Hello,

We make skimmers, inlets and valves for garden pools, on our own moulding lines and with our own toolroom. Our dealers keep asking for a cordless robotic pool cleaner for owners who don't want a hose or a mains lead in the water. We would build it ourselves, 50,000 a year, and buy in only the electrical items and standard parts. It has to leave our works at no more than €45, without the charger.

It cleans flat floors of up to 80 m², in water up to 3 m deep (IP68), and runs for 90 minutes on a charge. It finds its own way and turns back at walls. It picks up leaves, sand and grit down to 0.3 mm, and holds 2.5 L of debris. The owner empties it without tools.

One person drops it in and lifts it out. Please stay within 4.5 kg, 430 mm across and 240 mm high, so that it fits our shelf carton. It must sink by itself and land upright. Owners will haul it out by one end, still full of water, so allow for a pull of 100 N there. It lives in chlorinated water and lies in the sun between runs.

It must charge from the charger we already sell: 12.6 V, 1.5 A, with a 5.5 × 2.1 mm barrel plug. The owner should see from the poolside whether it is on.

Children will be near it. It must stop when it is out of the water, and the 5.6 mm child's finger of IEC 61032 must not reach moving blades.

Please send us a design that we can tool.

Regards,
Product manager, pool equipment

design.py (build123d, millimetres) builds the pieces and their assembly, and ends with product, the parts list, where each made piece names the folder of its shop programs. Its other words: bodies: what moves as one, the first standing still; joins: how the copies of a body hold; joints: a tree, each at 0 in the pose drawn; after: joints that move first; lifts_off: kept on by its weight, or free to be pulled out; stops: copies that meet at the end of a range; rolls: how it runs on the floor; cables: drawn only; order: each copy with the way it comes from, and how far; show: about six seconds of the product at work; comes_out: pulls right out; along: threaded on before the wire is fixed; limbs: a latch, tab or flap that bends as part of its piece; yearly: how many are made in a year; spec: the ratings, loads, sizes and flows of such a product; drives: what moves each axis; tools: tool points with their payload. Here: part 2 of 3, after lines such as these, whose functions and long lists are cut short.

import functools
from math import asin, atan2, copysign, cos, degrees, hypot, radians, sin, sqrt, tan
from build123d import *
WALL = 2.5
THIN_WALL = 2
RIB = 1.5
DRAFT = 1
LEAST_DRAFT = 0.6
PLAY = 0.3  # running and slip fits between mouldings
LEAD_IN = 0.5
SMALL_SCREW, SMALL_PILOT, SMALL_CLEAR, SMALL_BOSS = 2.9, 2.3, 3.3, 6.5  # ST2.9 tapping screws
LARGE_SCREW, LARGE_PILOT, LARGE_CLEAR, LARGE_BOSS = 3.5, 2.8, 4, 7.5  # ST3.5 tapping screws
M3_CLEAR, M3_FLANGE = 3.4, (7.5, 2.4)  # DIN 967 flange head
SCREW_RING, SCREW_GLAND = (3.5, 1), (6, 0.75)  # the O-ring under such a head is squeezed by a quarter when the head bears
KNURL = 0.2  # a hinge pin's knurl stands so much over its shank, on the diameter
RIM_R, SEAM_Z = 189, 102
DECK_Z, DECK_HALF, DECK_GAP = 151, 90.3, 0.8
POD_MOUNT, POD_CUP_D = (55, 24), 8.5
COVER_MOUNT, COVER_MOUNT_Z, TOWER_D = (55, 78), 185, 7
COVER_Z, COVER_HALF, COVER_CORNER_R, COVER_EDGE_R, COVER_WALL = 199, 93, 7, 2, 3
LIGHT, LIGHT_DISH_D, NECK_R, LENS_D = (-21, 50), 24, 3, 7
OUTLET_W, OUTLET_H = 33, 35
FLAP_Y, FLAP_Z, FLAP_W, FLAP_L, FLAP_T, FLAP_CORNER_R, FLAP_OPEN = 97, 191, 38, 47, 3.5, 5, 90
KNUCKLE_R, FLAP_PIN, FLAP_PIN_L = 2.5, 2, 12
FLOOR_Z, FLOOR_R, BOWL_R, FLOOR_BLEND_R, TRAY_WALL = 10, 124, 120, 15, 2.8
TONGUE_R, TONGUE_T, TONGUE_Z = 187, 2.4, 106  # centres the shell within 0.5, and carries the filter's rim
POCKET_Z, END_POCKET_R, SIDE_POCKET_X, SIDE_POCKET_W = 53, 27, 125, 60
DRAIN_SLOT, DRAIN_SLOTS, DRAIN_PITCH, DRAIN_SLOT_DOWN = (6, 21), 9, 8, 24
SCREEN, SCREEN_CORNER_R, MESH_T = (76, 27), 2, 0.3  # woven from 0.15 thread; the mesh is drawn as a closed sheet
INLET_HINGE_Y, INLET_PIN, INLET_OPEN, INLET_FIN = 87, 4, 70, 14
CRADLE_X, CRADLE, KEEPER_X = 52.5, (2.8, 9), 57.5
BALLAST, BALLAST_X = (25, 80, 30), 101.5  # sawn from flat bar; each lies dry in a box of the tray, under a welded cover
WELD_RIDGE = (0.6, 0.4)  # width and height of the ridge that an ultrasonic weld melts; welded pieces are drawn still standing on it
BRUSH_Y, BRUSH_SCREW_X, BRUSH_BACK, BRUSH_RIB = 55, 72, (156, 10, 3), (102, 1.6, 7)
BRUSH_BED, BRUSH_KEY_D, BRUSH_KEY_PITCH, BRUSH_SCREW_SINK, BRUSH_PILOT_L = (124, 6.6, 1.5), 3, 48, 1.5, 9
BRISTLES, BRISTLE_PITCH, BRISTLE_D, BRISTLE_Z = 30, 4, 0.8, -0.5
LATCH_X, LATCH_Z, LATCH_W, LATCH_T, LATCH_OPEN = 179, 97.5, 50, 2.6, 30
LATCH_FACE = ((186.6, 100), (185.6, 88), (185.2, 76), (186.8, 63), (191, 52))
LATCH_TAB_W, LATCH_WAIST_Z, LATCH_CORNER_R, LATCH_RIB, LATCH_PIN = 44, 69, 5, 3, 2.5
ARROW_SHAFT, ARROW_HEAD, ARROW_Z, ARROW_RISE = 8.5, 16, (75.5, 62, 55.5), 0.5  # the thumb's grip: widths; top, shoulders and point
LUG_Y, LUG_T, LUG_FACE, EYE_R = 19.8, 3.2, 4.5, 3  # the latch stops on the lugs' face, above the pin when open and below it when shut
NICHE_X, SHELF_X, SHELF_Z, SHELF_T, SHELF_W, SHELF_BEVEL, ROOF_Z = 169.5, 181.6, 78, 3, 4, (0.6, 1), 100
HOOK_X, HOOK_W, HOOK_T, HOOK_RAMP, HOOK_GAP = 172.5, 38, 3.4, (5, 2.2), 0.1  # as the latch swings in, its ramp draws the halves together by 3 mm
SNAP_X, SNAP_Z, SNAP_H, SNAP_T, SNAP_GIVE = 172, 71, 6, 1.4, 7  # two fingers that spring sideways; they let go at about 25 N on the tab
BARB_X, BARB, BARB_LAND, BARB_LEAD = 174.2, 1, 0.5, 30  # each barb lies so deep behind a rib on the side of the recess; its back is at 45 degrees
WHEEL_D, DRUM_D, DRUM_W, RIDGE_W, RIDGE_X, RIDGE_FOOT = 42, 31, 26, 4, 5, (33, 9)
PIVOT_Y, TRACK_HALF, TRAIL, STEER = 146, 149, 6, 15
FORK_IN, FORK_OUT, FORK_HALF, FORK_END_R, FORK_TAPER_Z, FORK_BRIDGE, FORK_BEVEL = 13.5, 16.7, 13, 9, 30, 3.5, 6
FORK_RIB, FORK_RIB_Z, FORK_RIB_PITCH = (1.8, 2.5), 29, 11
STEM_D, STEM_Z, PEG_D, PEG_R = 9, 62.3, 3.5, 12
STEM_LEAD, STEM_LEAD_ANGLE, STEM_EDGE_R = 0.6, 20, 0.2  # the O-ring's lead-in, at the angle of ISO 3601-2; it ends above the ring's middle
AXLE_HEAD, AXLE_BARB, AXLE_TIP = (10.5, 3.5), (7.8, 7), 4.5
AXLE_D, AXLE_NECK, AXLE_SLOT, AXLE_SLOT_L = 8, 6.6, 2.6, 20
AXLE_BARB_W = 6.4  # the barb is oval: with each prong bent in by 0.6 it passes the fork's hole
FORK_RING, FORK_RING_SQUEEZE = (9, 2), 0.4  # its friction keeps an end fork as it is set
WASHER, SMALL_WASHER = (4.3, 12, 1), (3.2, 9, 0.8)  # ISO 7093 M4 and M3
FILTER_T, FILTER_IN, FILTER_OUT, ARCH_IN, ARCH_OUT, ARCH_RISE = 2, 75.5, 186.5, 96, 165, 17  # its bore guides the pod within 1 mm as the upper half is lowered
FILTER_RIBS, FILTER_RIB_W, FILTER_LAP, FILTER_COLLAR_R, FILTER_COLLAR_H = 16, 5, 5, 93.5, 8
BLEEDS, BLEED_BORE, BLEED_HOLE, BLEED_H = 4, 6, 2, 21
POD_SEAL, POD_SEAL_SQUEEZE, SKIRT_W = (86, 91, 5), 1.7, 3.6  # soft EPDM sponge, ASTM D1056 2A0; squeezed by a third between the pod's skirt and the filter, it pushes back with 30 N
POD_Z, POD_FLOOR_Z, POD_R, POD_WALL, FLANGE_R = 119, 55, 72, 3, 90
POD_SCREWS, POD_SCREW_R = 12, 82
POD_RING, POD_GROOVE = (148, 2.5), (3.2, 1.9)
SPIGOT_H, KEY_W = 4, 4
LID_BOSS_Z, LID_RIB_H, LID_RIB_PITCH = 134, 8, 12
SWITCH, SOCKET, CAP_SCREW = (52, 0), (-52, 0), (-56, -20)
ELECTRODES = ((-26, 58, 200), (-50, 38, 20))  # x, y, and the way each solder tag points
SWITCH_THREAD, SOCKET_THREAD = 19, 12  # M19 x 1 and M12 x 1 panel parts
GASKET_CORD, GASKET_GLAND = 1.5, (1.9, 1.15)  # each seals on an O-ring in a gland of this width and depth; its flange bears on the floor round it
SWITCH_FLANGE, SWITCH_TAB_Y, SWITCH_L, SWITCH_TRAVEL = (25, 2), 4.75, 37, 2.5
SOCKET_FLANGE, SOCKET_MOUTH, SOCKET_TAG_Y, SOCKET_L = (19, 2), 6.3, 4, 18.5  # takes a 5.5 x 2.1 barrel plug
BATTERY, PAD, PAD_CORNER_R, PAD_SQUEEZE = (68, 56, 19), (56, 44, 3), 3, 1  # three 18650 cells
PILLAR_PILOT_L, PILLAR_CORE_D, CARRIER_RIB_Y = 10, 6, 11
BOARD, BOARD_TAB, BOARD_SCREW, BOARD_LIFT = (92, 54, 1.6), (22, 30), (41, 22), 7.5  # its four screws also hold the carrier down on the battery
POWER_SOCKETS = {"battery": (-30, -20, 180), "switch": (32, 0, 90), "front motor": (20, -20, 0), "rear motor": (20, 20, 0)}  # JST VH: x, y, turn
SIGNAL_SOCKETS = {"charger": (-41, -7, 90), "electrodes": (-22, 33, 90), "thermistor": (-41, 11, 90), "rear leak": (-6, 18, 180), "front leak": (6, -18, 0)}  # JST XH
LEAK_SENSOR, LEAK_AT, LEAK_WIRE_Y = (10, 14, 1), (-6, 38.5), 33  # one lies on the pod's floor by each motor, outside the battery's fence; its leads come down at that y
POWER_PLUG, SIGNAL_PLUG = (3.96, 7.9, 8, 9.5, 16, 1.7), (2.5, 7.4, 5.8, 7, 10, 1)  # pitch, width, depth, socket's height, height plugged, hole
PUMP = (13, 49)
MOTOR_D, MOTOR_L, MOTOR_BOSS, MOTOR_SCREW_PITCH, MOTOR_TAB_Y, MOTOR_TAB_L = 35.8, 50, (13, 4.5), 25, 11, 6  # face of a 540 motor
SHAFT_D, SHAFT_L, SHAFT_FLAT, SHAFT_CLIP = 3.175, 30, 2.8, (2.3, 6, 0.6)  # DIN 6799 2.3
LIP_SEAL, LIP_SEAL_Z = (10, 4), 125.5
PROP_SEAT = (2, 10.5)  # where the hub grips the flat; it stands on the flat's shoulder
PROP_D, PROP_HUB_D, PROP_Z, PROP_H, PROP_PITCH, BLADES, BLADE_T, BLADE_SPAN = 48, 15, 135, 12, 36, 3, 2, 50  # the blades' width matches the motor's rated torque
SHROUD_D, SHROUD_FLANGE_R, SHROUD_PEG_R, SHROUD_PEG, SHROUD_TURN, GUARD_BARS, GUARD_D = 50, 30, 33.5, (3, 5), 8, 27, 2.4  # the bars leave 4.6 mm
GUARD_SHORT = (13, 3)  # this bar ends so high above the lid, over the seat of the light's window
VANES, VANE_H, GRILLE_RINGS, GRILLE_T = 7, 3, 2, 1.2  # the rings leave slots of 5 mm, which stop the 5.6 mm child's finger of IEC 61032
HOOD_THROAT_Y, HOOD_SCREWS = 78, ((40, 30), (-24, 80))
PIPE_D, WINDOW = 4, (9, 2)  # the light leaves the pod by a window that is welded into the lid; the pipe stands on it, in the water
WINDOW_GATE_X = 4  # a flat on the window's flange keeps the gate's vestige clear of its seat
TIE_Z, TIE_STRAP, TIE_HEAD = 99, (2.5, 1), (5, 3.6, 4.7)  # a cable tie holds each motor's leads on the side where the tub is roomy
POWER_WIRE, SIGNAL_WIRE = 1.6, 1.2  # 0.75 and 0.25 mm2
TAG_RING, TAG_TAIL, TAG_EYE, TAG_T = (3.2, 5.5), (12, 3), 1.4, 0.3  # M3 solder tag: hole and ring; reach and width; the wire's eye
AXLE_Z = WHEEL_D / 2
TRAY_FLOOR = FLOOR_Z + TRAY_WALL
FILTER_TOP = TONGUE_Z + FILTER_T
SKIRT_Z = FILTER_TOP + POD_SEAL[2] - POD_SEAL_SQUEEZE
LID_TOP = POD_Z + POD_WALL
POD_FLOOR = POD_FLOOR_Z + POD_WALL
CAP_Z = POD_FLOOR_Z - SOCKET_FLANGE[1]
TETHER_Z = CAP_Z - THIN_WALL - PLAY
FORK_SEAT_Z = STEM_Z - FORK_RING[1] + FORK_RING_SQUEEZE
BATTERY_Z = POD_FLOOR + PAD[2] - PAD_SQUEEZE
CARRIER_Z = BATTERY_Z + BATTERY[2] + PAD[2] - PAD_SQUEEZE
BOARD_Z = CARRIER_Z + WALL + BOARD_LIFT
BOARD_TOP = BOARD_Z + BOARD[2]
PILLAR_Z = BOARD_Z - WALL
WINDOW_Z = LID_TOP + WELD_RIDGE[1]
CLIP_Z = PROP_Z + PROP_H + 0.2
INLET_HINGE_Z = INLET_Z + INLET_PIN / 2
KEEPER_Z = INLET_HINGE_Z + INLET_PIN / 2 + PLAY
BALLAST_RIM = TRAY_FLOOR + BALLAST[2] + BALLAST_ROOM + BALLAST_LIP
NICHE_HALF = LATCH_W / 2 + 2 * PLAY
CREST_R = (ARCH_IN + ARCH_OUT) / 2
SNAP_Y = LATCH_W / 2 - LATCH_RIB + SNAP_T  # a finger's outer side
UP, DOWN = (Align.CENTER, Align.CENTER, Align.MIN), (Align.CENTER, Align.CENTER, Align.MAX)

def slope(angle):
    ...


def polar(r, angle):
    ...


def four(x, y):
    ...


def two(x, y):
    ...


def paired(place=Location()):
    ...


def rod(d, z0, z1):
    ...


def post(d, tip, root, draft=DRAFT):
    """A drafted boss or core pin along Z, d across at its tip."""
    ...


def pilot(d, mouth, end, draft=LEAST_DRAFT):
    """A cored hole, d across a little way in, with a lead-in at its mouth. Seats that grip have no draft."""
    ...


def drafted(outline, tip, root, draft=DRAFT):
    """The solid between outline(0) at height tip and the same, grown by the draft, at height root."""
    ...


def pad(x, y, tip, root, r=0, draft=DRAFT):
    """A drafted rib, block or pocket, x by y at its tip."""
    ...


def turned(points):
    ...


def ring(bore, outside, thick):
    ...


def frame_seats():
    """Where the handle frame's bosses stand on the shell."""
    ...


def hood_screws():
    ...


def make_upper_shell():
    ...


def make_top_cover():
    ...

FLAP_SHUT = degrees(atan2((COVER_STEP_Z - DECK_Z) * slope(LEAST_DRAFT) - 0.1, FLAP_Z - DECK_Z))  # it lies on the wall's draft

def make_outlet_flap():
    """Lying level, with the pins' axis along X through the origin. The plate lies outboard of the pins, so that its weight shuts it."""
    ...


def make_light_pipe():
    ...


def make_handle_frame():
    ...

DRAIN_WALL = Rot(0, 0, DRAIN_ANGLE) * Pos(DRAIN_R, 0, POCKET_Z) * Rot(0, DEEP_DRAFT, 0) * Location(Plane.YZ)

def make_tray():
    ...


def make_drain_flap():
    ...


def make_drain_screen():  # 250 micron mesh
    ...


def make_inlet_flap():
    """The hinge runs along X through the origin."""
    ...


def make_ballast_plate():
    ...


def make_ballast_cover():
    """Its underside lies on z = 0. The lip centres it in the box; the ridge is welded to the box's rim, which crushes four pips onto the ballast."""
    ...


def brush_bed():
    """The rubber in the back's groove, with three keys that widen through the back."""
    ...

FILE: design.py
def make_brush_back():
    length, width, thick = BRUSH_BACK
    with BuildPart() as back:
        with BuildSketch(Plane.XY.offset(FLOOR_Z)):
            SlotOverall(length, width)
            with GridLocations(2 * BRUSH_SCREW_X, 0, 2, 1):
                Circle(SMALL_CLEAR / 2, mode=Mode.SUBTRACT)
        extrude(amount=-thick)
        with Locations(*two(0, width / 2 - 1)):  # ribs stiffen it where it spans the well
            add(pad(*BRUSH_RIB[:2], FLOOR_Z + BRUSH_RIB[2], FLOOR_Z))
        with GridLocations(2 * BRUSH_SCREW_X, 0, 2, 1):
            add(post(SMALL_BOSS - PLAY, FLOOR_Z - thick + BRUSH_SCREW_SINK, FLOOR_Z - thick), mode=Mode.SUBTRACT)
        add(brush_bed(), mode=Mode.SUBTRACT)
    return back.part


def make_brush():
    with BuildPart() as brush:
        add(brush_bed())
        with Locations(*two(BRISTLE_PITCH / 4, 1.8)), GridLocations(BRISTLE_PITCH, 0, BRISTLES, 1):
            add(post(BRISTLE_D, BRISTLE_Z, FLOOR_Z - BRUSH_BACK[2]))
    return brush.part


# ================================================================ Latch
def latch_face(behind=0):
    return [(x - behind, z) for x, z in LATCH_FACE]


def latch_rib_face(side):
    """The drafted inner face of the rib along one edge; it looks toward that edge."""
    return Plane((LATCH_FACE[0][0], side * (LATCH_W / 2 - LATCH_RIB - 0.1), 0), z_dir=(slope(DRAFT), side, 0))


def make_latch():
    top, inner = LATCH_FACE[0][1], LATCH_FACE[0][0] - LATCH_T
    with BuildPart() as arrow:
        with BuildSketch(Plane.XZ):
            with BuildLine():
                front, back = Spline(*latch_face(-ARROW_RISE)), Spline(*latch_face(LATCH_T / 4))
                Line(front @ 0, back @ 0)
                Line(front @ 1, back @ 1)
            make_face()
        extrude(amount=ARROW_HEAD, both=True)
        with BuildSketch(Plane.YZ):
            half = [(ARROW_SHAFT / 2, ARROW_Z[0]), (ARROW_SHAFT / 2, ARROW_Z[1]), (ARROW_HEAD / 2, ARROW_Z[1])]
            Polygon(*[(-y, z) for y, z in half], (0, ARROW_Z[2]), *half[::-1], align=None)
        extrude(amount=RIM_R + 5, mode=Mode.INTERSECT)
    with BuildPart() as latch:
        with BuildSketch(Plane.XZ) as section:
            with BuildLine():
                front, back = Spline(*latch_face()), Spline(*latch_face(LATCH_T))
                Line(front @ 0, back @ 0)
                Line(front @ 1, back @ 1)
            make_face()
            fillet([section.vertices().sort_by(Axis.X)[-1], section.vertices().group_by(Axis.Y)[-1].sort_by(Axis.X)[-1]], 0.7)
            with Locations(Pos(LATCH_X, LATCH_Z) * Rot(0, 0, -LATCH_OPEN - LEAST_DRAFT)):  # lies on the lugs when open
                Rectangle(LUG_FACE, 8, align=(Align.MIN, Align.MIN), mode=Mode.SUBTRACT)
        extrude(amount=LATCH_W / 2, both=True)
        with BuildSketch(Plane.YZ) as outline:
            half = [(LATCH_TAB_W / 2, LATCH_FACE[-1][1]), (LATCH_W / 2, LATCH_WAIST_Z), (LATCH_W / 2, top + 1)]
            Polygon(*half, *[(-y, z) for y, z in half[::-1]], align=None)
            fillet(outline.vertices().group_by(Axis.Y)[0], LATCH_CORNER_R)
        extrude(amount=RIM_R + 5, mode=Mode.INTERSECT)
        add(arrow.part)
        with BuildSketch(Plane.XZ):  # the hook that carries the tray
            land, knee, root = SHELF_Z - HOOK_GAP, HOOK_X + HOOK_RAMP[0], inner - 0.5
            Polygon((root, land - HOOK_T), (root, land + (root - LATCH_X) * slope(LEAST_DRAFT)), (knee, land - (LATCH_X - knee) * slope(LEAST_DRAFT)),
                    (HOOK_X, land - HOOK_RAMP[1]), (HOOK_X, land - HOOK_T + 0.4), align=None)
        hook = extrude(amount=HOOK_W, both=True, mode=Mode.PRIVATE)
        add(hook.intersect(pad(4 * HOOK_T, HOOK_W, HOOK_X - 1, root + 1, draft=LEAST_DRAFT).moved(Pos(0, 0, land) * Rot(0, 90, 0))))
        for side in (1, -1):  # each edge carries an eye, and a barbed finger that snaps behind a rib of the tray
            with BuildSketch(Plane.XZ.offset(-side * LATCH_W / 2)):
                web = inner + 0.3
                Polygon((LATCH_X, LATCH_Z + EYE_R - 0.5), (LATCH_X - EYE_R + 0.5, LATCH_Z), (LATCH_X + 1.5, SHELF_Z + 9), (web, SHELF_Z + 5), (web, top - 1.5), align=None)
                with Locations((LATCH_X, LATCH_Z)):
                    Circle(EYE_R)
                    Circle((LATCH_PIN - 0.02) / 2, mode=Mode.SUBTRACT)
            rib = extrude(amount=LATCH_RIB + 1, dir=(0, -side, 0), mode=Mode.PRIVATE)
            with BuildSketch(Plane.XY.offset(SNAP_Z - SNAP_H / 2)):
                peak, foot = SNAP_Y + PLAY + BARB, BARB_X + BARB + PLAY
                plan = [(SNAP_X, SNAP_Y - 2 * SNAP_T), (inner, SNAP_Y - 2 * SNAP_T), (inner, SNAP_Y + 1), (inner - 3, SNAP_Y), (foot, SNAP_Y), (BARB_X, peak), (BARB_X - BARB_LAND, peak), (SNAP_X, SNAP_Y)]
                Polygon(*[(x, side * y) for x, y in plan[::side]], align=None)
            finger = extrude(amount=SNAP_H, mode=Mode.PRIVATE)
            add(split([rib, finger], latch_rib_face(side), mode=Mode.PRIVATE))
    return latch.part


# ================================================================ Wheel, fork, axle
def make_wheel():
    """Its axis is Z; the ridge lies toward +Z."""
    drum, foot, half, bore, lean = DRUM_D / 2, RIDGE_FOOT[0] / 2, DRUM_W / 2, (AXLE_D + PLAY) / 2, slope(DRAFT)
    with BuildPart() as wheel:
        with BuildSketch(Plane.XZ) as section:
            run = lambda z: abs(z - RIDGE_X) * lean
            Polygon((bore, RIDGE_X), (bore + run(-half), -half), (drum - run(-half), -half), (drum, RIDGE_X), (drum - run(half), half), (bore + run(half), half), align=None)
            fillet([v for v in section.vertices() if v.X > drum - 1 and abs(v.Y) > half - 0.1], 0.8)
            with Locations((drum - 1, RIDGE_X)):
                Rectangle(WHEEL_D / 2 - drum + 1, RIDGE_W, align=(Align.MIN, Align.CENTER))
            fillet(section.vertices().group_by(Axis.X)[-1], RIDGE_W / 2 - 0.3)
            Polygon((drum - 1, RIDGE_X - RIDGE_FOOT[1] / 2), (foot - 0.2, RIDGE_X - RIDGE_FOOT[1] / 2), (foot, RIDGE_X), (foot - 0.2, RIDGE_X + RIDGE_FOOT[1] / 2), (drum - 1, RIDGE_X + RIDGE_FOOT[1] / 2), align=None)
            for end in (half, -half):  # cored from both sides down to a web
                web = RIDGE_X + (WALL / 2 if end > 0 else -WALL / 2)
                Polygon((bore + WALL, web), (drum - WALL, web), (drum - WALL + run(end), end), (bore + WALL - run(end), end), align=None, mode=Mode.SUBTRACT)
        revolve(axis=Axis.Z)
    return wheel.part


def fork_front(inset=0):
    """The fork's outside, seen along Y."""
    out = FORK_OUT - inset
    half = [(out, 0), (out, POCKET_Z - FORK_BEVEL - inset / 2), (out - FORK_BEVEL - inset, POCKET_Z + inset)]
    return [*half, *[(-x, z) for x, z in half[::-1]]]


def make_fork():
    """The pivot is the Z axis; the wheel lies toward -Y."""
    arch, low = POCKET_Z - FORK_BRIDGE, AXLE_Z - FORK_END_R
    with BuildPart() as fork:
        with BuildSketch(Plane.XZ) as front:
            Polygon(*fork_front(), align=None)
            spring, foot = FORK_IN - (arch - 4 - AXLE_Z) * slope(LEAST_DRAFT), FORK_IN + AXLE_Z * slope(LEAST_DRAFT)
            Polygon((foot, 0), (spring, arch - 4), (spring - 4, arch), (4 - spring, arch), (-spring, arch - 4), (-foot, 0), align=None, mode=Mode.SUBTRACT)
            fillet([v for v in front.vertices() if abs(v.X) < FORK_IN and 1 < v.Y < arch + 0.1], 5)
        extrude(amount=2 * FORK_HALF, both=True)
        with BuildSketch(Plane.YZ) as side:
            waist = FORK_HALF - (POCKET_Z - FORK_TAPER_Z) * slope(DRAFT)
            half = [(FORK_END_R - 1.5, low), (waist, FORK_TAPER_Z), (FORK_HALF, POCKET_Z)]
            with Locations((-TRAIL, 0)):
                Polygon(*half, *[(-y, z) for y, z in half[::-1]], align=None)
            fillet(side.vertices().group_by(Axis.Y)[0], FORK_END_R - 1)
        extrude(amount=FORK_OUT, both=True, mode=Mode.INTERSECT)
        for way in (1, -1):
            with BuildSketch(Plane.YZ.offset(way * FORK_OUT)):
                with Locations((-TRAIL, (FORK_RIB_Z + POCKET_Z - FORK_BEVEL) / 2)), GridLocations(FORK_RIB_PITCH, 0, 2, 1):
                    SlotOverall(POCKET_Z - FORK_BEVEL - FORK_RIB_Z - 1, FORK_RIB[1], rotation=90)
            extrude(amount=FORK_RIB[0], dir=(way, 0, 0))
        with Locations(Location((0, -TRAIL, AXLE_Z), (0, 90, 0))):
            add([pilot(AXLE_D + 0.1, FORK_OUT, 0, 0), rod(AXLE_NECK + 0.1, -FORK_OUT, 0)], mode=Mode.SUBTRACT)
        with BuildSketch(Plane.XZ) as stem:
            root, full = (STEM_D / 2 + down * slope(DRAFT) for down in (STEM_Z - POCKET_Z, STEM_LEAD))
            tip = full - STEM_LEAD * slope(STEM_LEAD_ANGLE)
            Polygon((0, POCKET_Z), (root, POCKET_Z), (full, STEM_Z - STEM_LEAD), (tip, STEM_Z), (0, STEM_Z), align=None)
            fillet([v for v in stem.vertices() if v.X > tip / 2 and v.Y > FORK_SEAT_Z], STEM_EDGE_R)
        revolve(axis=Axis.Z)
        add(pilot(LARGE_PILOT, STEM_Z, POCKET_Z - 1), mode=Mode.SUBTRACT)
        with Locations((0, -PEG_R, 0)):
            add(rod(PEG_D, POCKET_Z, POCKET_Z + WALL))
    return fork.part


AXLE_GRIP = 2 * FORK_OUT + 0.2


def make_axle():
    """A snap pin. The head bears on z = 0; the shank points to -Z."""
    (head, high), (barb, point) = AXLE_HEAD, AXLE_BARB
    step, end = FORK_OUT + FORK_IN - 1, AXLE_GRIP + point
    with BuildPart() as axle:
        add(turned([(0, high), (head / 2 - 0.7, high - 0.2), (head / 2, high - 0.9), (head / 2, 0), (AXLE_D / 2, 0), (AXLE_D / 2, 1 - step), (AXLE_NECK / 2, -step), (AXLE_NECK / 2, -AXLE_GRIP),
                    (barb / 2, -AXLE_GRIP), (barb / 2, -AXLE_GRIP - 1.5), (AXLE_TIP / 2, 0.2 - end), (0, -end)]))
        with BuildSketch(Plane.XY.offset(-AXLE_GRIP)):
            Circle(head)
            SlotOverall(barb + 0.1, AXLE_BARB_W, mode=Mode.SUBTRACT)
        extrude(amount=-point, mode=Mode.SUBTRACT)
        bridge = end - AXLE_SLOT_L
        for top, bottom in ((-0.5, WALL - bridge), (-bridge, -end - 3)):  # one slot cores the shank, the other splits the tip
            with Locations(*paired(Pos(0, 0, (top + bottom) / 2) * Rot(90, 0, 0))):
                add(pad(AXLE_SLOT, top - bottom, 0, head / 2, 1), mode=Mode.SUBTRACT)
    return axle.part


# ================================================================ Filter
def arch(grow):
    """The ring-shaped dome under the filter's ribs, grown by so much; it runs on below the filter."""
    half = (ARCH_OUT - ARCH_IN) / 2
    radius = (half**2 + ARCH_RISE**2) / (2 * ARCH_RISE)
    with BuildPart() as body:
        with BuildSketch(Plane.XZ):
            with Locations((ARCH_IN + half, TONGUE_Z + ARCH_RISE - radius)):
                Circle(radius + grow)
            with Locations((0, TONGUE_Z - 4)):
                Rectangle(2 * RIM_R, RIM_R, align=(Align.MIN, Align.MIN), mode=Mode.INTERSECT)
        revolve(axis=Axis.Z)
    return body.part


def bleeds():
    return [polar(CREST_R, (k + 0.5) * 360 / BLEEDS) for k in range(BLEEDS)]


def bleed_bore(grow=0):
    return post(BLEED_BORE + 2 * grow, TONGUE_Z + ARCH_RISE + BLEED_H + grow, TONGUE_Z)


@functools.cache
def make_filter_frame():
    lip, crest = TONGUE_R - TONGUE_T - 0.5, TONGUE_Z + ARCH_RISE
    with BuildPart() as ribs:
        with BuildSketch(Plane.XY.offset(TONGUE_Z)):
            Circle(FILTER_OUT)
            Circle(ARCH_OUT - FILTER_LAP, mode=Mode.SUBTRACT)
            Circle(CREST_R + FILTER_RIB_W / 2)
            Circle(CREST_R - FILTER_RIB_W / 2, mode=Mode.SUBTRACT)
            Circle(ARCH_IN + FILTER_LAP)
            with PolarLocations(CREST_R, FILTER_RIBS):
                Rectangle(ARCH_OUT - ARCH_IN, FILTER_RIB_W)
            with Locations(*bleeds()):
                Circle(BLEED_BORE / 2 + FILTER_LAP)
        extrude(amount=2 * ARCH_RISE)
        add(arch(FILTER_T), mode=Mode.INTERSECT)
    with BuildPart() as frame:
        with Locations((0, 0, TONGUE_Z)):
            add(ring(2 * FILTER_IN, 2 * FILTER_OUT, FILTER_T))
        add(ribs.part)
        with Locations(*bleeds()):
            add(post(BLEED_BORE + 2 * RIB, crest + BLEED_H + RIB, crest))
            add([bleed_bore(), rod(BLEED_HOLE, crest, crest + 2 * BLEED_H)], mode=Mode.SUBTRACT)
        add(arch(0), mode=Mode.SUBTRACT)
        add(turned([(lip, TONGUE_Z), (lip - RIB - 0.3, TONGUE_Z), (lip - RIB, TONGUE_Z - 3), (lip - LEAD_IN, TONGUE_Z - 3)]))  # centres it in the tray
        collar, top = FILTER_COLLAR_R, FILTER_TOP + FILTER_COLLAR_H  # stiffens the inner rim, well clear of the pod's seal
        add(turned([(collar, FILTER_TOP), (collar + RIB + 0.3, FILTER_TOP), (collar + RIB + 0.1, top), (collar + 0.2 + LEAD_IN, top), (collar + 0.2, top - 2 * LEAD_IN)]))
        with Locations(*two(NICHE_X + 20 + PLAY, 0)):  # notches for the latches; the lip's ends clock it on their recesses
            add(pad(40, 2 * NICHE_HALF, FILTER_TOP, TONGUE_Z), mode=Mode.SUBTRACT)
            add(pad(40, 2 * (NICHE_HALF + TRAY_WALL + PLAY), TONGUE_Z, TONGUE_Z - 3, draft=10), mode=Mode.SUBTRACT)
    return frame.part


def make_filter_mesh():  # 250 micron polypropylene
    with BuildPart() as mesh:
        add(arch(0))
        add(arch(-MESH_T), mode=Mode.SUBTRACT)
        split(bisect_by=Plane.XY.offset(TONGUE_Z), keep=Keep.TOP)
        with Locations(*bleeds()):
            add(rod(BLEED_BORE + 1, TONGUE_Z, TONGUE_Z + 2 * ARCH_RISE), mode=Mode.SUBTRACT)
    return mesh.part


def make_pod_seal():
    with BuildPart() as seal:
        with BuildSketch():
            Circle(POD_SEAL[1])
            Circle(POD_SEAL[0], mode=Mode.SUBTRACT)
        extrude(amount=POD_SEAL[2])
    return seal.part


# ================================================================ Sealed pod
def pod_screws():
    return [polar(POD_SCREW_R, k * 360 / POD_SCREWS) for k in range(POD_SCREWS)]


def shroud_pegs():
    return [polar(SHROUD_PEG_R, angle) for angle in range(SHROUD_TURN, 360, 120)]


def pod_r(z):
    return POD_R - (POD_Z - z) * slope(DRAFT)


@functools.cache
def make_pod_tub():
    under, groove = POD_Z - POD_WALL, sum(POD_RING) / 2
    fence = BATTERY[0] / 2 + PLAY + THIN_WALL / 2, BATTERY[1] / 2 + PLAY + THIN_WALL / 2
    with BuildPart() as tub:
        with BuildSketch(Plane.XZ) as section:
            Polygon((0, POD_FLOOR_Z), (pod_r(POD_FLOOR_Z) + POD_WALL, POD_FLOOR_Z), (pod_r(under - 2.5) + POD_WALL, under - 2.5), (groove + 2, under - 1.5), (groove + 3, under),
                    (FLANGE_R - SKIRT_W - 0.2, under), (FLANGE_R - SKIRT_W - 0.1, SKIRT_Z), (FLANGE_R - 0.1, SKIRT_Z), (FLANGE_R, POD_Z),
                    (POD_R + PLAY, POD_Z), (POD_R, POD_Z - LEAD_IN), (pod_r(POD_FLOOR), POD_FLOOR), (0, POD_FLOOR), align=None)
            fillet([v for v in section.vertices() if v.X > 1 and v.Y == POD_FLOOR_Z], POD_WALL + 2)
            fillet([v for v in section.vertices() if v.X > 1 and abs(v.Y - POD_FLOOR) < 0.01], 2.5)
            with Locations((groove, POD_Z)):
                Rectangle(POD_GROOVE[0], 2 * POD_GROOVE[1], mode=Mode.SUBTRACT)
        revolve(axis=Axis.Z)
        with Locations(*pod_screws()):
            add(post(SMALL_BOSS, FILTER_TOP + 1, under))
            add(pilot(SMALL_PILOT, POD_Z, FILTER_TOP + 3), mode=Mode.SUBTRACT)
        with Locations((POD_R - 1, 0, 0)):  # key for the lid
            add(pad(3, KEY_W - 1.5, POD_Z - 1, POD_FLOOR - 0.5, draft=LEAST_DRAFT).intersect(post(2 * pod_r(POD_FLOOR) + 2, POD_FLOOR - 1, POD_Z).moved(Pos(1 - POD_R, 0, 0))))
        with Locations(*two(0, fence[1])):  # ribs that stiffen the floor and fence in the battery
            add(pad(2 * sqrt((pod_r(POD_FLOOR) + 1.2) ** 2 - fence[1] ** 2), THIN_WALL - 0.3, POD_FLOOR + 7, POD_FLOOR))
        with Locations(*two(fence[0], 0)):
            add(pad(THIN_WALL - 0.3, 2 * fence[1], POD_FLOOR + 7, POD_FLOOR))
        with Locations(*four(*BOARD_SCREW)):
            web = PILLAR_Z - PILLAR_PILOT_L  # each pillar is cored from both ends, up to a web that keeps the water out
            add([post(SMALL_BOSS, PILLAR_Z, web - 1, LEAST_DRAFT), post(PILLAR_CORE_D + 2 * THIN_WALL, web - 1, POD_FLOOR, LEAST_DRAFT)])
            add([pilot(SMALL_PILOT, PILLAR_Z, web), post(PILLAR_CORE_D, web - POD_WALL, POD_FLOOR_Z, LEAST_DRAFT)], mode=Mode.SUBTRACT)
        with Locations(CAP_SCREW):
            add([post(SMALL_BOSS, TETHER_Z, POD_FLOOR_Z), post(SMALL_BOSS, TETHER_Z + 12, POD_FLOOR)])
            add(pilot(SMALL_PILOT, TETHER_Z, TETHER_Z + 9.5), mode=Mode.SUBTRACT)
        with Locations(*[(x, y) for x, y, _ in ELECTRODES]):
            add(rod(SCREW_GLAND[0], POD_FLOOR_Z, POD_FLOOR_Z + SCREW_GLAND[1]), mode=Mode.SUBTRACT)
        for at, d in ((SWITCH, SWITCH_THREAD), (SOCKET, SOCKET_THREAD)):
            with Locations(at):
                add(rod(d + 2 * GASKET_GLAND[0], POD_FLOOR_Z, POD_FLOOR_Z + GASKET_GLAND[1]), mode=Mode.SUBTRACT)
        with BuildSketch(Plane.XY.offset(POD_FLOOR_Z)):
            with Locations(SWITCH):
                Circle(SWITCH_THREAD / 2 + 0.1)
            with Locations(SOCKET):
                Circle(SOCKET_THREAD / 2 + 0.1)
            with Locations(*[(x, y) for x, y, _ in ELECTRODES]):
                Circle(M3_CLEAR / 2)
        extrude(amount=POD_WALL, mode=Mode.SUBTRACT)
    return tub.part


@functools.cache
def make_pod_lid():
    seal_top, spigot = LIP_SEAL_Z + 2 * LIP_SEAL[1], POD_R - PLAY
    pumps = paired(Pos(*PUMP, 0))
    with BuildPart() as lid:
        add(rod(2 * FLANGE_R, POD_Z, LID_TOP))
        add(turned([(spigot, POD_Z), (spigot - 2.2, POD_Z), (spigot - 2, POD_Z - SPIGOT_H), (spigot - LEAD_IN, POD_Z - SPIGOT_H), (spigot - 0.1, POD_Z - SPIGOT_H + 1)]))
        with Locations((POD_R, 0, 0)):
            add(pad(10, KEY_W - 0.9, POD_Z, POD_Z - SPIGOT_H, draft=5), mode=Mode.SUBTRACT)
        with GridLocations(0, LID_RIB_PITCH, 1, 3):
            add(pad(2 * POD_R, THIN_WALL - 0.3, LID_TOP + LID_RIB_H, LID_TOP))
        with Locations(*two(POD_MOUNT[0], 0)):
            add(pad(THIN_WALL - 0.3, POD_R, LID_TOP + LID_RIB_H, LID_TOP))
        with Locations(*four(*POD_MOUNT)):
            add(post(LARGE_BOSS, LID_BOSS_Z, LID_TOP))
            add(pilot(LARGE_PILOT, LID_BOSS_Z, LID_TOP), mode=Mode.SUBTRACT)
        with Locations(*pumps):
            add(post(MOTOR_BOSS[0] + 3.8, LIP_SEAL_Z, LID_TOP))
            add(post(LIP_SEAL[0] + 2 * WALL, seal_top, LIP_SEAL_Z))
            add(pilot(MOTOR_BOSS[0] + 0.2, POD_Z, POD_Z + MOTOR_BOSS[1] + PLAY), mode=Mode.SUBTRACT)  # centres the motor
            add(pilot(LIP_SEAL[0] - 0.2, seal_top, LIP_SEAL_Z), mode=Mode.SUBTRACT)
            add(rod(SHAFT_D + 1.5, POD_Z, LIP_SEAL_Z), mode=Mode.SUBTRACT)
            with GridLocations(MOTOR_SCREW_PITCH, 0, 2, 1):
                add([rod(M3_CLEAR, POD_Z, LID_TOP), rod(SCREW_GLAND[0], LID_TOP - SCREW_GLAND[1], LID_TOP)], mode=Mode.SUBTRACT)
            with Locations(*shroud_pegs()):
                add(post(SMALL_BOSS, LID_BOSS_Z, LID_TOP))
                add(pilot(SHROUD_PEG[0] + 0.2, LID_BOSS_Z, LID_TOP + 0.5), mode=Mode.SUBTRACT)
        with Locations(LIGHT):  # seat of the window
            add(post(WINDOW[0] + 2 * RIB - PLAY, LID_TOP + WINDOW[1], LID_TOP))
            add([pilot(WINDOW[0] + 0.2, LID_TOP + WINDOW[1], LID_TOP), rod(PIPE_D + 1, POD_Z, LID_TOP)], mode=Mode.SUBTRACT)
        with Locations(*pod_screws()):
            add(rod(SMALL_CLEAR, POD_Z, LID_TOP), mode=Mode.SUBTRACT)
    return lid.part


def make_pod_window():
    """A clear stem that reaches down to the light, under a flange that is welded to the lid."""
    (flange, thick), (wide, high), r = WINDOW, WELD_RIDGE, (WINDOW[0] + PIPE_D + 1) / 4
    with BuildPart() as window:
        add([rod(flange, WINDOW_Z, WINDOW_Z + thick), post(PIPE_D - 0.4, BOARD_TOP + 3.5, WINDOW_Z, LEAST_DRAFT)])
        add(turned([(r - wide / 2, WINDOW_Z), (r - 0.1, WINDOW_Z - high), (r + 0.1, WINDOW_Z - high), (r + wide / 2, WINDOW_Z)]))
        split(bisect_by=Plane.YZ.offset(WINDOW_GATE_X), keep=Keep.BOTTOM)
    return window.part


def make_board_carrier():
    cup = SMALL_BOSS + 2 * PLAY
    with BuildPart() as carrier:
        with BuildSketch(Plane.XY.offset(CARRIER_Z)):
            RectangleRounded(BATTERY[0] + 6, BATTERY[1] - 2, 4)
            with Locations(*two(0, BOARD_SCREW[1])):
                SlotCenterToCenter(2 * BOARD_SCREW[0], cup + 2 * WALL)
        extrude(amount=WALL)
        with Locations(*two(0, CARRIER_RIB_Y)):  # each rib has a post under the middle of the board
            add([pad(BATTERY[0], RIB, CARRIER_Z + WALL + 1.8, CARRIER_Z + WALL), pad(6, RIB + 0.2, BOARD_Z, CARRIER_Z + WALL)])
        with Locations(*four(*BOARD_SCREW)):  # cups that sit over the tub's pillars
            add(post(cup + 2 * RIB + 0.5, BOARD_Z, CARRIER_Z + WALL))
            add([pilot(cup, CARRIER_Z, PILLAR_Z, DRAFT), rod(SMALL_CLEAR, PILLAR_Z, BOARD_Z)], mode=Mode.SUBTRACT)
    return carrier.part


def make_battery_pad():
    with BuildPart() as foam:
        with BuildSketch():
            RectangleRounded(*PAD[:2], PAD_CORNER_R)
        extrude(amount=PAD[2])
    return foam.part


def board_outline():
    x, y, left, right, end = BOARD[0] / 2, BOARD[1] / 2, LIGHT[0] - BOARD_TAB[0] / 2, LIGHT[0] + BOARD_TAB[0] / 2, BOARD[1] / 2 + BOARD_TAB[1]
    return [(-x, -y), (x, -y), (x, y), (right, y), (right, end), (left, end), (left, y), (-x, y)]

def make_control_board():
    with BuildPart() as board:
        with BuildSketch() as outline:
            Polygon(*board_outline(), align=None)
            fillet(outline.vertices(), 2)
            with Locations(*four(*BOARD_SCREW)):
                Circle(3.2 / 2, mode=Mode.SUBTRACT)
            for sockets, (pitch, *_, hole) in ((POWER_SOCKETS, POWER_PLUG), (SIGNAL_SOCKETS, SIGNAL_PLUG)):
                with Locations(*[Pos(x, y) * Rot(0, 0, turn) for x, y, turn in sockets.values()]), GridLocations(pitch, 0, 2, 1):
                    Circle(hole / 2, mode=Mode.SUBTRACT)
        extrude(amount=BOARD[2])
    return board.part


def make_port_cap():
    """Its face lies on z = 0 over the socket; the strap's eye hangs on a post of the pod."""
    eye = (CAP_SCREW[0] - SOCKET[0], CAP_SCREW[1] - SOCKET[1])
    with BuildPart() as plug:
        with BuildSketch():
            Circle(SOCKET_FLANGE[0] / 2)
            SlotCenterPoint((eye[0] / 2, eye[1] / 2), eye, 5)
            SlotCenterPoint((0, 6), (0, 12), 8)
            with Locations(eye):
                Circle(SMALL_BOSS / 2 + 3)
                Circle((SMALL_BOSS + PLAY) / 2, mode=Mode.SUBTRACT)
        extrude(amount=-THIN_WALL)
        add(turned([(1.5, 0), (SOCKET_MOUTH / 2 + 0.2, 0), (SOCKET_MOUTH / 2 + 0.2, 4), (SOCKET_MOUTH / 2 - 0.4, 5), (1.5, 5)]))
    return plug.part


# ================================================================ Pump
def shaft_flat(length):
    """What the flat takes off the shaft."""
    return Solid.make_box(2, 4, length, Plane((SHAFT_FLAT - SHAFT_D / 2, -2, 0)))


def helicoid(r, start, angle, z0, z1):
    """A sector that turns with the propeller's pitch as it rises."""
    with BuildSketch(Plane.XY.offset(z0)) as sector:
        with BuildLine():
            ThreePointArc(polar(r, start), polar(r, start + angle / 2), polar(r, start + angle))
            Polyline(polar(r, start + angle), polar(3, start + angle), polar(3, start), polar(r, start))
        make_face()
    return Solid.extrude_linear_with_rotation(sector.face(), (0, 0, z0), (0, 0, z1 - z0), 360 * (z1 - z0) / PROP_PITCH)


@functools.cache
def make_propeller():
    """Right-handed; the hub stands on z = 0."""
    wedge = 360 * BLADE_T / PROP_PITCH
    with BuildPart() as blade:
        with BuildSketch() as plan:
            with BuildLine():
                ThreePointArc(*[polar(PROP_D / 2, a) for a in (-BLADE_SPAN / 2, 0, BLADE_SPAN / 2)])
                Polyline(polar(PROP_D / 2, BLADE_SPAN / 2), polar(PROP_HUB_D / 2 - 1, BLADE_SPAN / 2), polar(PROP_HUB_D / 2 - 0.3, 0), polar(PROP_HUB_D / 2 - 1, -BLADE_SPAN / 2), polar(PROP_D / 2, -BLADE_SPAN / 2))
            make_face()
            fillet([v for v in plan.vertices() if hypot(v.X, v.Y) > PROP_D / 2 - 1], 6)
        extrude(amount=PROP_H)
        add(helicoid(PROP_D / 2 + 2, -wedge / 2 - 360 * (PROP_H / 2 + 1) / PROP_PITCH, wedge, -1, PROP_H + 1), mode=Mode.INTERSECT)
    with BuildPart() as propeller:
        add(turned([(0, 0), (PROP_HUB_D / 2 - 0.1, 0), (PROP_HUB_D / 2, PROP_H / 2), (PROP_HUB_D / 2 - 0.1, PROP_H), (0, PROP_H)]))
        with PolarLocations(0, BLADES):
            add(blade.part)
        add(turned([(3.6, 0), (PROP_HUB_D / 2 - 1.8, 0), (PROP_HUB_D / 2 - 2, PROP_H - THIN_WALL), (3.8, PROP_H - THIN_WALL)]), mode=Mode.SUBTRACT)
        seat, mouth = (SHAFT_D - 0.035) / 2, SHAFT_D / 2 + 0.2
        bore = turned([(0, 0), (mouth, 0), (seat, PROP_SEAT[0]), (seat, PROP_SEAT[1]), (mouth, PROP_H), (0, PROP_H)])
        add(bore.cut(shaft_flat(PROP_SEAT[1] - PROP_SEAT[0]).moved(Pos(0, 0, PROP_SEAT[0]))), mode=Mode.SUBTRACT)
    return propeller.part


@functools.cache
def make_shroud():
    bore, vanes = SHROUD_D / 2, DECK_Z - VANE_H
    with BuildPart() as shroud:
        with BuildSketch(Plane.XY.offset(LID_BOSS_Z)):
            Circle(SHROUD_FLANGE_R)
            for peg in shroud_pegs():
                SlotCenterPoint((0.9 * peg[0], 0.9 * peg[1]), peg, 8)
        extrude(amount=WALL)
        add(post(SHROUD_D + 2 * THIN_WALL, DECK_Z, LID_BOSS_Z + WALL))
        with Locations(*shroud_pegs()):  # it stands on three pegs, and the shell's deck holds it down by a rib over each
            add(post(SHROUD_PEG[0] - 0.2, LID_BOSS_Z - SHROUD_PEG[1], LID_BOSS_Z))
        with PolarLocations((bore + SHROUD_PEG_R + 1) / 2, 3, SHROUD_TURN):
            add(pad(SHROUD_PEG_R - bore - 1, RIB, DECK_Z - WALL, LID_BOSS_Z + WALL, draft=LEAST_DRAFT))
        with BuildSketch(Plane.XZ) as throat:  # the bore, with its bell mouth
            Polygon((0, LID_BOSS_Z - 1), (bore + 2.4, LID_BOSS_Z - 1), (bore + 2.4, LID_BOSS_Z), (bore + 0.2, LID_BOSS_Z), (bore, DECK_Z), (0, DECK_Z), align=None)
            fillet([v for v in throat.vertices() if abs(v.X - bore - 0.2) < 0.01], 2)
        revolve(axis=Axis.Z, mode=Mode.SUBTRACT)
        with BuildSketch(Plane.XY.offset(vanes)):  # vanes take the swirl out; with the rings they keep fingers off the blades
            pitch = (bore - PROP_HUB_D / 2 + GRILLE_T) / (GRILLE_RINGS + 1)
            for k in range(GRILLE_RINGS, 0, -1):
                Circle(PROP_HUB_D / 2 + k * pitch)
                Circle(PROP_HUB_D / 2 + k * pitch - GRILLE_T, mode=Mode.SUBTRACT)
            Circle(PROP_HUB_D / 2)
            with PolarLocations(bore / 2 + 0.5, VANES):
                Rectangle(bore, RIB)
            Circle(SHAFT_CLIP[1] / 2 + 0.5, mode=Mode.SUBTRACT)
        extrude(amount=VANE_H)
        for k in range(GUARD_BARS):
            if k % (GUARD_BARS // 3):  # at the other three places a peg's boss fills the gap
                with Locations(polar(SHROUD_FLANGE_R - 1.4, SHROUD_TURN + k * 360 / GUARD_BARS)):
                    add(post(GUARD_D - 0.4, LID_TOP + (GUARD_SHORT[1] if k == GUARD_SHORT[0] else LEAD_IN), LID_BOSS_Z, LEAST_DRAFT))
    return shroud.part


HOOD_MOUTH = Plane((0, COVER_HALF - WALL + 0.3, DECK_Z), z_dir=(0, 1, slope(LEAST_DRAFT)))  # lies against the cover's end wall


def hood_outline(grow):
    """A scroll round the shroud that narrows to the outlet."""
    r, half = SHROUD_D / 2 + grow, OUTLET_W / 2 + grow
    tangents = []
    for side, corner in ((1, (half, HOOD_THROAT_Y + grow / 2)), (-1, (-half, HOOD_THROAT_Y))):
        dx, dy = corner[0] - PUMP[0], corner[1] - PUMP[1]
        x, y = polar(r, degrees(atan2(dy, dx)) - side * (90 - degrees(asin(r / hypot(dx, dy)))))
        tangents.append(((PUMP[0] + x, PUMP[1] + y), corner))
    (right, a), (left, b) = tangents
    with BuildSketch() as outline:
        with BuildLine():
            ThreePointArc(left, (PUMP[0], PUMP[1] - r), right)
            Polyline(right, a, (half, COVER_HALF + 5), (-half, COVER_HALF + 5), b, left)
        make_face()
    return outline.sketch


@functools.cache
def make_hood():
    roof = DECK_Z + OUTLET_H
    with BuildPart() as hood:
        add(drafted(lambda grow: hood_outline(THIN_WALL + grow), roof + THIN_WALL, DECK_Z, LEAST_DRAFT))
        with BuildSketch(Plane.XY.offset(DECK_Z)):
            for x, y in HOOD_SCREWS:
                root = (PUMP[0], PUMP[1]) if y < HOOD_THROAT_Y else (0, y)
                SlotCenterPoint(((x + root[0]) / 2, (y + root[1]) / 2), (x, y), 8)
            with Locations(*HOOD_SCREWS):
                Circle(SMALL_CLEAR / 2, mode=Mode.SUBTRACT)
        extrude(amount=WALL)
        add(drafted(hood_outline, roof, DECK_Z, LEAST_DRAFT), mode=Mode.SUBTRACT)
        split(bisect_by=HOOD_MOUTH, keep=Keep.BOTTOM)
    return hood.part


# ================================================================ Bought parts
def make_screw(d, length, head=None, high=None, pointed=True):
    head, high = head or round(1.89 * d, 1), high or round(0.83 * d, 1)
    tip = [(0.1 * d, -length), (d / 2, 0.8 * d - length)] if pointed else [(0.38 * d, -length), (d / 2, 0.12 * d - length)]
    with BuildPart() as screw:
        add(turned([(0, -length), *tip, (d / 2, 0), (head / 2, 0), (head / 2, 0.55 * high), (0.32 * head, high), (0, high)]))
        with BuildSketch(Plane.XY.offset(high)):
            Rectangle(d, 0.25 * d)
            Rectangle(0.25 * d, d)
        extrude(amount=-0.55 * high, mode=Mode.SUBTRACT)
    return screw.part


def make_flange_screw(length):
    flange, high = M3_FLANGE
    with BuildPart() as screw:
        add([make_screw(3, length, 5.6, high, pointed=False), rod(flange, 0, 0.7)])
    return screw.part


def make_pin(d, length, knurl):
    """A hinge pin, with a straight knurl of that length at its upper end."""
    with BuildPart() as pin:
        Cylinder(d / 2, length, align=UP)
        chamfer(pin.edges().filter_by(GeomType.CIRCLE), d / 10)
        with BuildSketch(Plane.XY.offset(length - d / 8)):
            with PolarLocations(d / 2, 8):
                Polygon((KNURL / 2, 0), (-KNURL / 2, KNURL), (-KNURL / 2, -KNURL), align=None)
        extrude(amount=-knurl)
    return pin.part


def make_e_clip():
    groove, outside, thick = SHAFT_CLIP
    with BuildPart() as clip:
        with BuildSketch():
            Circle(outside / 2)
            Circle(groove / 2, mode=Mode.SUBTRACT)
            Rectangle(outside, 0.84 * groove, align=(Align.MIN, Align.CENTER), mode=Mode.SUBTRACT)
        extrude(amount=thick)
    return clip.part


def make_o_ring(bore, cord):
    with BuildPart() as o_ring:
        Torus((bore + cord) / 2, cord / 2)
    return o_ring.part


def make_nut(d, flats, high):
    with BuildPart() as nut:
        with BuildSketch():
            RegularPolygon(flats / 2, 6, major_radius=False, rotation=30)
            Circle(d / 2, mode=Mode.SUBTRACT)
        extrude(amount=high)
    return nut.part


def make_lock_nut():
    with BuildPart() as nut:
        add([make_nut(3, 5.5, 2.4), ring(3, 5.2, 1.6).moved(Pos(0, 0, 2.4))])
    return nut.part


def make_solder_tag():
    eye = (TAG_TAIL[0] - TAG_TAIL[1] / 2, 0)
    with BuildPart() as tag:
        with BuildSketch():
            Circle(TAG_RING[1] / 2)
            SlotCenterPoint((eye[0] / 2, 0), eye, TAG_TAIL[1])
            Circle(TAG_RING[0] / 2, mode=Mode.SUBTRACT)
            with Locations(eye):
                Circle(TAG_EYE / 2, mode=Mode.SUBTRACT)
        extrude(amount=TAG_T)
    return tag.part


def make_leak_sensor():
    with BuildPart() as sensor:
        Box(*LEAK_SENSOR, align=UP)
    return sensor.part


def make_motor():
    """Its face lies on z = 0 and the shaft points to +Z."""
    with BuildPart() as motor:
        Cylinder(MOTOR_D / 2, MOTOR_L - 7, align=DOWN)
        fillet(motor.edges().sort_by(Axis.Z)[-1], 0.9)
        add([rod(MOTOR_D - 1, -MOTOR_L, 7 - MOTOR_L), rod(MOTOR_BOSS[0], -MOTOR_L - 3, MOTOR_BOSS[1])])
        add(rod(SHAFT_D + 0.04, -5.5, MOTOR_BOSS[1]), mode=Mode.SUBTRACT)
        with Locations(*[(0, y, -MOTOR_L) for y in (MOTOR_TAB_Y, -MOTOR_TAB_Y)]):
            Box(3.6, 0.4, MOTOR_TAB_L, align=DOWN)
        with GridLocations(MOTOR_SCREW_PITCH, 0, 2, 1):
            add(rod(3, -5, 0), mode=Mode.SUBTRACT)
    return motor.part


def make_motor_shaft():
    with BuildPart() as shaft:
        add(rod(SHAFT_D, -5.4, SHAFT_L))
        chamfer(shaft.edges().sort_by(Axis.Z)[-1], 0.2)
        with Locations((0, 0, PROP_Z + PROP_SEAT[0] - POD_Z)):
            add(shaft_flat(SHAFT_L), mode=Mode.SUBTRACT)
        with Locations((0, 0, CLIP_Z - POD_Z)):
            add(ring(SHAFT_CLIP[0], SHAFT_CLIP[1], SHAFT_CLIP[2] + 0.05), mode=Mode.SUBTRACT)
    return shaft.part


def make_lip_seal():
    r, high, lip = LIP_SEAL[0] / 2, LIP_SEAL[1], SHAFT_D / 2
    with BuildPart() as seal:
        add(turned([(lip + 0.5, 0), (r, 0), (r, high), (r - 1, high), (r - 1, 1.2), (lip + 1.2, 1.2), (lip + 1.2, high - 0.6), (lip + 0.2, high - 0.6), (lip - 0.15, high - 1.3)]))
    return seal.part


def make_cable_tie():
    """Drawn tight round a motor and its two leads, which lie toward +X; the head lies toward -X."""
    (wide, thick), can = TIE_STRAP, MOTOR_D / 2

    def loop(grow):
        with BuildSketch() as outline:
            with BuildLine():
                r, reach = can + grow, can + POWER_WIRE + grow
                ThreePointArc(polar(r, 26), (-r, 0), polar(r, -26))
                Polyline(polar(r, -26), (reach, -POWER_WIRE), (reach, POWER_WIRE), polar(r, 26))
            make_face()
        return outline.sketch

    with BuildPart() as tie:
        extrude(loop(thick), wide / 2, both=True)
        with Locations(Rot(0, 0, -120) * Pos(0, -can - TIE_HEAD[1] / 2 + 0.2, 0)):
            Box(*TIE_HEAD)
        extrude(loop(0), TIE_HEAD[2], both=True, mode=Mode.SUBTRACT)
    return tie.part


def make_battery():
    with BuildPart() as pack:
        Box(*BATTERY, align=UP)
        fillet(pack.edges().filter_by(Axis.X), 5)
    return pack.part


def make_switch_body():
    """The head seats on z = 0 and faces +Z."""
    with BuildPart() as body:
        Cylinder(SWITCH_FLANGE[0] / 2, SWITCH_FLANGE[1], align=UP)
        chamfer(body.edges().sort_by(Axis.Z)[-1], 0.8)
        add([rod(SWITCH_THREAD, -16, 0), rod(SWITCH_THREAD - 2, 7 - SWITCH_L, 0)])
        with Locations(*[(0, y, -SWITCH_L) for y in (SWITCH_TAB_Y, -SWITCH_TAB_Y)]):
            Box(2.8, 0.5, 7, align=UP)
        add(rod(14.7, -0.5 - SWITCH_TRAVEL, 2), mode=Mode.SUBTRACT)
    return body.part


def make_switch_button():
    with BuildPart() as button:
        add(rod(14.5, -0.5, 2.3))
        fillet(button.edges().sort_by(Axis.Z)[-1], 0.25)
    return button.part


def make_charge_socket():
    """The flange seats on z = 0; the plug enters from +Z."""
    flange, high = SOCKET_FLANGE
    with BuildPart() as socket:
        add([rod(SOCKET_THREAD, 4.5 - SOCKET_L, 0), rod(flange, 0, high)])
        add(rod(SOCKET_MOUTH, high - 10, high), mode=Mode.SUBTRACT)
        add(rod(2, high - 10, high - 1))
        with Locations(*[(0, y, -SOCKET_L) for y in (SOCKET_TAG_Y, -SOCKET_TAG_Y)]):
            Box(2.2, 0.4, 4.5, align=UP)
    return socket.part


def make_header(size):
    """A shrouded, keyed two-pin socket, standing on the board."""
    pitch, width, depth, high, _, hole = size
    with BuildPart() as header:
        Box(width, depth, high, align=UP)
        with GridLocations(pitch, 0, 2, 1):
            Cylinder(hole / 2 - 0.1, 2 * BOARD[2], align=DOWN)
        with Locations((0, 0, 2)):
            Box(width - 1.4, depth - 1.4, high, align=UP, mode=Mode.SUBTRACT)
        with Locations((0, depth / 2, 3)):
            Box(1.6, 2, high, align=UP, mode=Mode.SUBTRACT)
    return header.part


def make_plug(size):
    _, width, depth, _, plugged, _ = size
    with BuildPart() as plug:
        with Locations((0, 0, 2)):
            Box(width - 1.36, depth - 1.36, plugged - 2, align=UP)
        with Locations((0, depth / 2 - 0.7, 3)):
            Box(1.4, 1.4, plugged - 3, align=UP)
    return plug.part


# ================================================================ Assembly
# Seals and pads are drawn at their free size, sunk into what squeezes them
def standing(z, places):
    return [Pos(x, y, z) for x, y, *_ in places]


def hanging(z, places):
    return [Pos(x, y, z) * Rot(180, 0, 0) for x, y, *_ in places]


def on_pumps(z, places):
    """On the rear pump, then on the front one."""
    return [pump * Pos(x, y, z) for pump in paired(Pos(*PUMP, 0)) for x, y in places]


def on_board(sockets):
    return [Pos(x, y, BOARD_TOP) * Rot(0, 0, turn) for x, y, turn in sockets.values()]


FORKS = [*paired(Pos(0, -PIVOT_Y, 0)), *paired(Pos(TRACK_HALF, TRAIL, 0))]  # front, rear, right, left
HUB = Pos(0, -TRAIL, AXLE_Z) * Rot(0, 90, 0)
FLAP_HINGES = [Rot(0, 0, 180) * Pos(0, FLAP_Y, FLAP_Z), Pos(0, FLAP_Y, FLAP_Z) * Rot(FLAP_SHUT - FLAP_OPEN, 0, 0)]
MOTOR_SCREWS = two(MOTOR_SCREW_PITCH / 2, 0)

if __name__ == "__main__":
    small, small_long = (make_screw(SMALL_SCREW, length) for length in (9.5, 13))
    large, large_long = (make_screw(LARGE_SCREW, length) for length in (9.5, 13))
    motor_screw, electrode, screw_ring, fork_ring = make_flange_screw(6), make_flange_screw(8), make_o_ring(*SCREW_RING), make_o_ring(*FORK_RING)
    wheel, fork, axle, washer, clip = make_wheel(), make_fork(), make_axle(), ring(*WASHER), make_e_clip()
    flap, flap_pin, latch, latch_pin = make_outlet_flap(), make_pin(FLAP_PIN, FLAP_PIN_L, FLAP_PIN_L / 2), make_latch(), make_pin(LATCH_PIN, LATCH_W, LATCH_RIB - 0.5)
    motor, shaft, lip_seal, tie, foam = make_motor(), make_motor_shaft(), make_lip_seal(), make_cable_tie(), make_battery_pad()
    inlet_flap, drain_flap, screen, brush_back, brush = make_inlet_flap(), make_drain_flap(), make_drain_screen(), make_brush_back(), make_brush()
    plate, ballast_cover, tag, nut, leak_sensor = make_ballast_plate(), make_ballast_cover(), make_solder_tag(), make_lock_nut(), make_leak_sensor()
    power_socket, power_plug, signal_socket, signal_plug = make_header(POWER_PLUG), make_plug(POWER_PLUG), make_header(SIGNAL_PLUG), make_plug(SIGNAL_PLUG)
    switch_at, socket_at = hanging(POD_FLOOR_Z, (SWITCH, SOCKET))
    assembly = Compound(children=[
        Location() * make_tray(),  # Tray-1
        *[at * fork for at in FORKS],  # Fork
        *[at * HUB * wheel for at in FORKS],  # Wheel
        *[at * HUB * Pos(0, 0, FORK_OUT) * axle for at in FORKS],  # Axle
        *[at * Pos(0, 0, (FORK_SEAT_Z + STEM_Z) / 2) * fork_ring for at in FORKS[:2]],  # Fork O-ring
        *[at * Pos(0, 0, STEM_Z) * washer for at in FORKS],  # Fork washer
        *[at * Pos(0, 0, STEM_Z + WASHER[2]) * large for at in FORKS],  # Fork screw
        *[at * inlet_flap for at in paired(Pos(0, INLET_HINGE_Y, INLET_HINGE_Z))],  # Inlet flap
        *[at * washer for at in standing(KEEPER_Z, four(KEEPER_X, INLET_HINGE_Y))],  # Keeper washer
        *[at * large for at in standing(KEEPER_Z + WASHER[2], four(KEEPER_X, INLET_HINGE_Y))],  # Keeper screw
        *[at * drain_flap for at in paired(DRAIN_WALL)],  # Drain flap
        *[at * screen for at in paired(DRAIN_WALL * Pos(0, -DRAIN_SLOT_DOWN, -TRAY_WALL - MESH_T))],  # Drain screen
        *[at * plate for at in paired(Pos(BALLAST_X, 0, TRAY_FLOOR))],  # Ballast plate
        *[at * ballast_cover for at in paired(Pos(BALLAST_X, 0, BALLAST_RIM + WELD_RIDGE[1]))],  # Ballast cover
        *[at * brush_back for at in paired(Pos(0, BRUSH_Y, 0))],  # Brush back
        *[at * brush for at in paired(Pos(0, BRUSH_Y, 0))],  # Brush
        *[at * small for at in hanging(FLOOR_Z - BRUSH_BACK[2] + BRUSH_SCREW_SINK, four(BRUSH_SCREW_X, BRUSH_Y))],  # Brush screw
        Location() * make_filter_frame(),  # Filter frame-1
        Location() * make_filter_mesh(),  # Filter mesh-1
        Location() * make_upper_shell(),  # Upper shell-1
        Location() * make_handle_frame(),  # Handle frame-1
        *[hanging(z - WALL, [(x, y)])[0] * small for x, y, z in frame_seats()[:4]],  # Rail screw
        *[hanging(z - WALL, [(x, y)])[0] * small_long for x, y, z in frame_seats()[4:]],  # Handle screw
        Location() * make_top_cover(),  # Top cover-1
        *[at * small for at in hanging(COVER_MOUNT_Z - WALL, four(*COVER_MOUNT))],  # Cover screw
        *[at * flap for at in FLAP_HINGES],  # Outlet flap
        *[at * Pos(side * (FLAP_W / 2 + 4), 0, 0) * Rot(0, -side * 90, 0) * flap_pin for at in FLAP_HINGES for side in (1, -1)],  # Flap pin
        *[at * make_hood() for at in paired()],  # Hood
        *[at * small for at in standing(DECK_Z + WALL, hood_screws())],  # Hood screw
        Pos(*LIGHT, 0) * make_light_pipe(),  # Light pipe-1
        *[at * latch for at in paired()],  # Latch
        *[at * latch_pin for at in paired(Pos(LATCH_X, LATCH_W / 2, LATCH_Z) * Rot(90, 0, 0))],  # Latch pin
        Location() * make_pod_tub(),  # Pod tub-1
        Location() * make_pod_lid(),  # Pod lid-1
        Pos(*LIGHT, 0) * make_pod_window(),  # Pod window-1
        Pos(0, 0, POD_Z - POD_GROOVE[1] / 2) * make_o_ring(*POD_RING),  # Pod O-ring-1
        *[at * small for at in standing(LID_TOP, pod_screws())],  # Lid screw
        *[at * large_long for at in standing(LID_BOSS_Z + WALL, four(*POD_MOUNT))],  # Pod screw
        Pos(0, 0, FILTER_TOP - 0.8 * POD_SEAL_SQUEEZE) * make_pod_seal(),  # Pod seal-1
        *[at * motor for at in on_pumps(POD_Z, [(0, 0)])],  # Motor
        *[at * shaft for at in on_pumps(POD_Z, [(0, 0)])],  # Motor shaft
        *[at * screw_ring for at in on_pumps(LID_TOP - SCREW_GLAND[1] / 2, MOTOR_SCREWS)],  # Motor screw seal
        *[at * motor_screw for at in on_pumps(LID_TOP, MOTOR_SCREWS)],  # Motor screw
        *[at * lip_seal for k in range(2) for at in on_pumps(LIP_SEAL_Z + k * LIP_SEAL[1], [(0, 0)])],  # Shaft seal
        *[at * make_propeller() for at in on_pumps(PROP_Z, [(0, 0)])],  # Propeller
        *[at * clip for at in on_pumps(CLIP_Z, [(0, 0)])],  # Propeller clip
        *[at * make_shroud() for at in on_pumps(0, [(0, 0)])],  # Shroud
        *[at * tie for at in standing(TIE_Z, two(*PUMP))],  # Cable tie
        *[Pos(0, 0, z - PAD_SQUEEZE / 2) * foam for z in (POD_FLOOR, BATTERY_Z + BATTERY[2])],  # Battery pad
        Pos(0, 0, BATTERY_Z) * make_battery(),  # Battery-1
        Location() * make_board_carrier(),  # Board carrier-1
        Pos(0, 0, BOARD_Z) * make_control_board(),  # Control board-1
        *[at * small_long for at in standing(BOARD_TOP, four(*BOARD_SCREW))],  # Board screw
        *[at * power_socket for at in on_board(POWER_SOCKETS)],  # Power socket
        *[at * power_plug for at in on_board(POWER_SOCKETS)],  # Power plug
        *[at * signal_socket for at in on_board(SIGNAL_SOCKETS)],  # Signal socket
        *[at * signal_plug for at in on_board(SIGNAL_SOCKETS)],  # Signal plug
        switch_at * make_switch_body(),  # Switch-1
        switch_at * make_switch_button(),  # Switch button-1
        Pos(*SWITCH, POD_FLOOR_Z + GASKET_GLAND[1] / 2) * make_o_ring(SWITCH_THREAD, GASKET_CORD),  # Switch gasket-1
        Pos(*SWITCH, POD_FLOOR) * make_nut(SWITCH_THREAD, 22, 3),  # Switch nut-1
        socket_at * make_charge_socket(),  # Charging socket-1
        Pos(*SOCKET, POD_FLOOR_Z + GASKET_GLAND[1] / 2) * make_o_ring(SOCKET_THREAD, GASKET_CORD),  # Socket gasket-1
        Pos(*SOCKET, POD_FLOOR) * make_nut(SOCKET_THREAD, 14, 4),  # Socket nut-1
        Pos(*SOCKET, CAP_Z) * make_port_cap(),  # Port cap-1
        hanging(TETHER_Z, [CAP_SCREW])[0] * ring(*SMALL_WASHER),  # Cap washer-1
        hanging(TETHER_Z - SMALL_WASHER[2], [CAP_SCREW])[0] * small,  # Cap screw-1
        *[at * electrode for at in hanging(POD_FLOOR_Z, ELECTRODES)],  # Water electrode
        *[at * screw_ring for at in standing(POD_FLOOR_Z + SCREW_GLAND[1] / 2, ELECTRODES)],  # Electrode seal
        *[Pos(x, y, POD_FLOOR) * Rot(0, 0, turn) * tag for x, y, turn in ELECTRODES],  # Solder tag
        *[at * nut for at in standing(POD_FLOOR + TAG_T, ELECTRODES)],  # Electrode nut
        *[at * leak_sensor for at in paired(Pos(*LEAK_AT, POD_FLOOR))],  # Leak sensor
    ])


# ================================================================ Product
def copies(name, *numbers):
    return [f"{name}-{n}" for n in numbers]
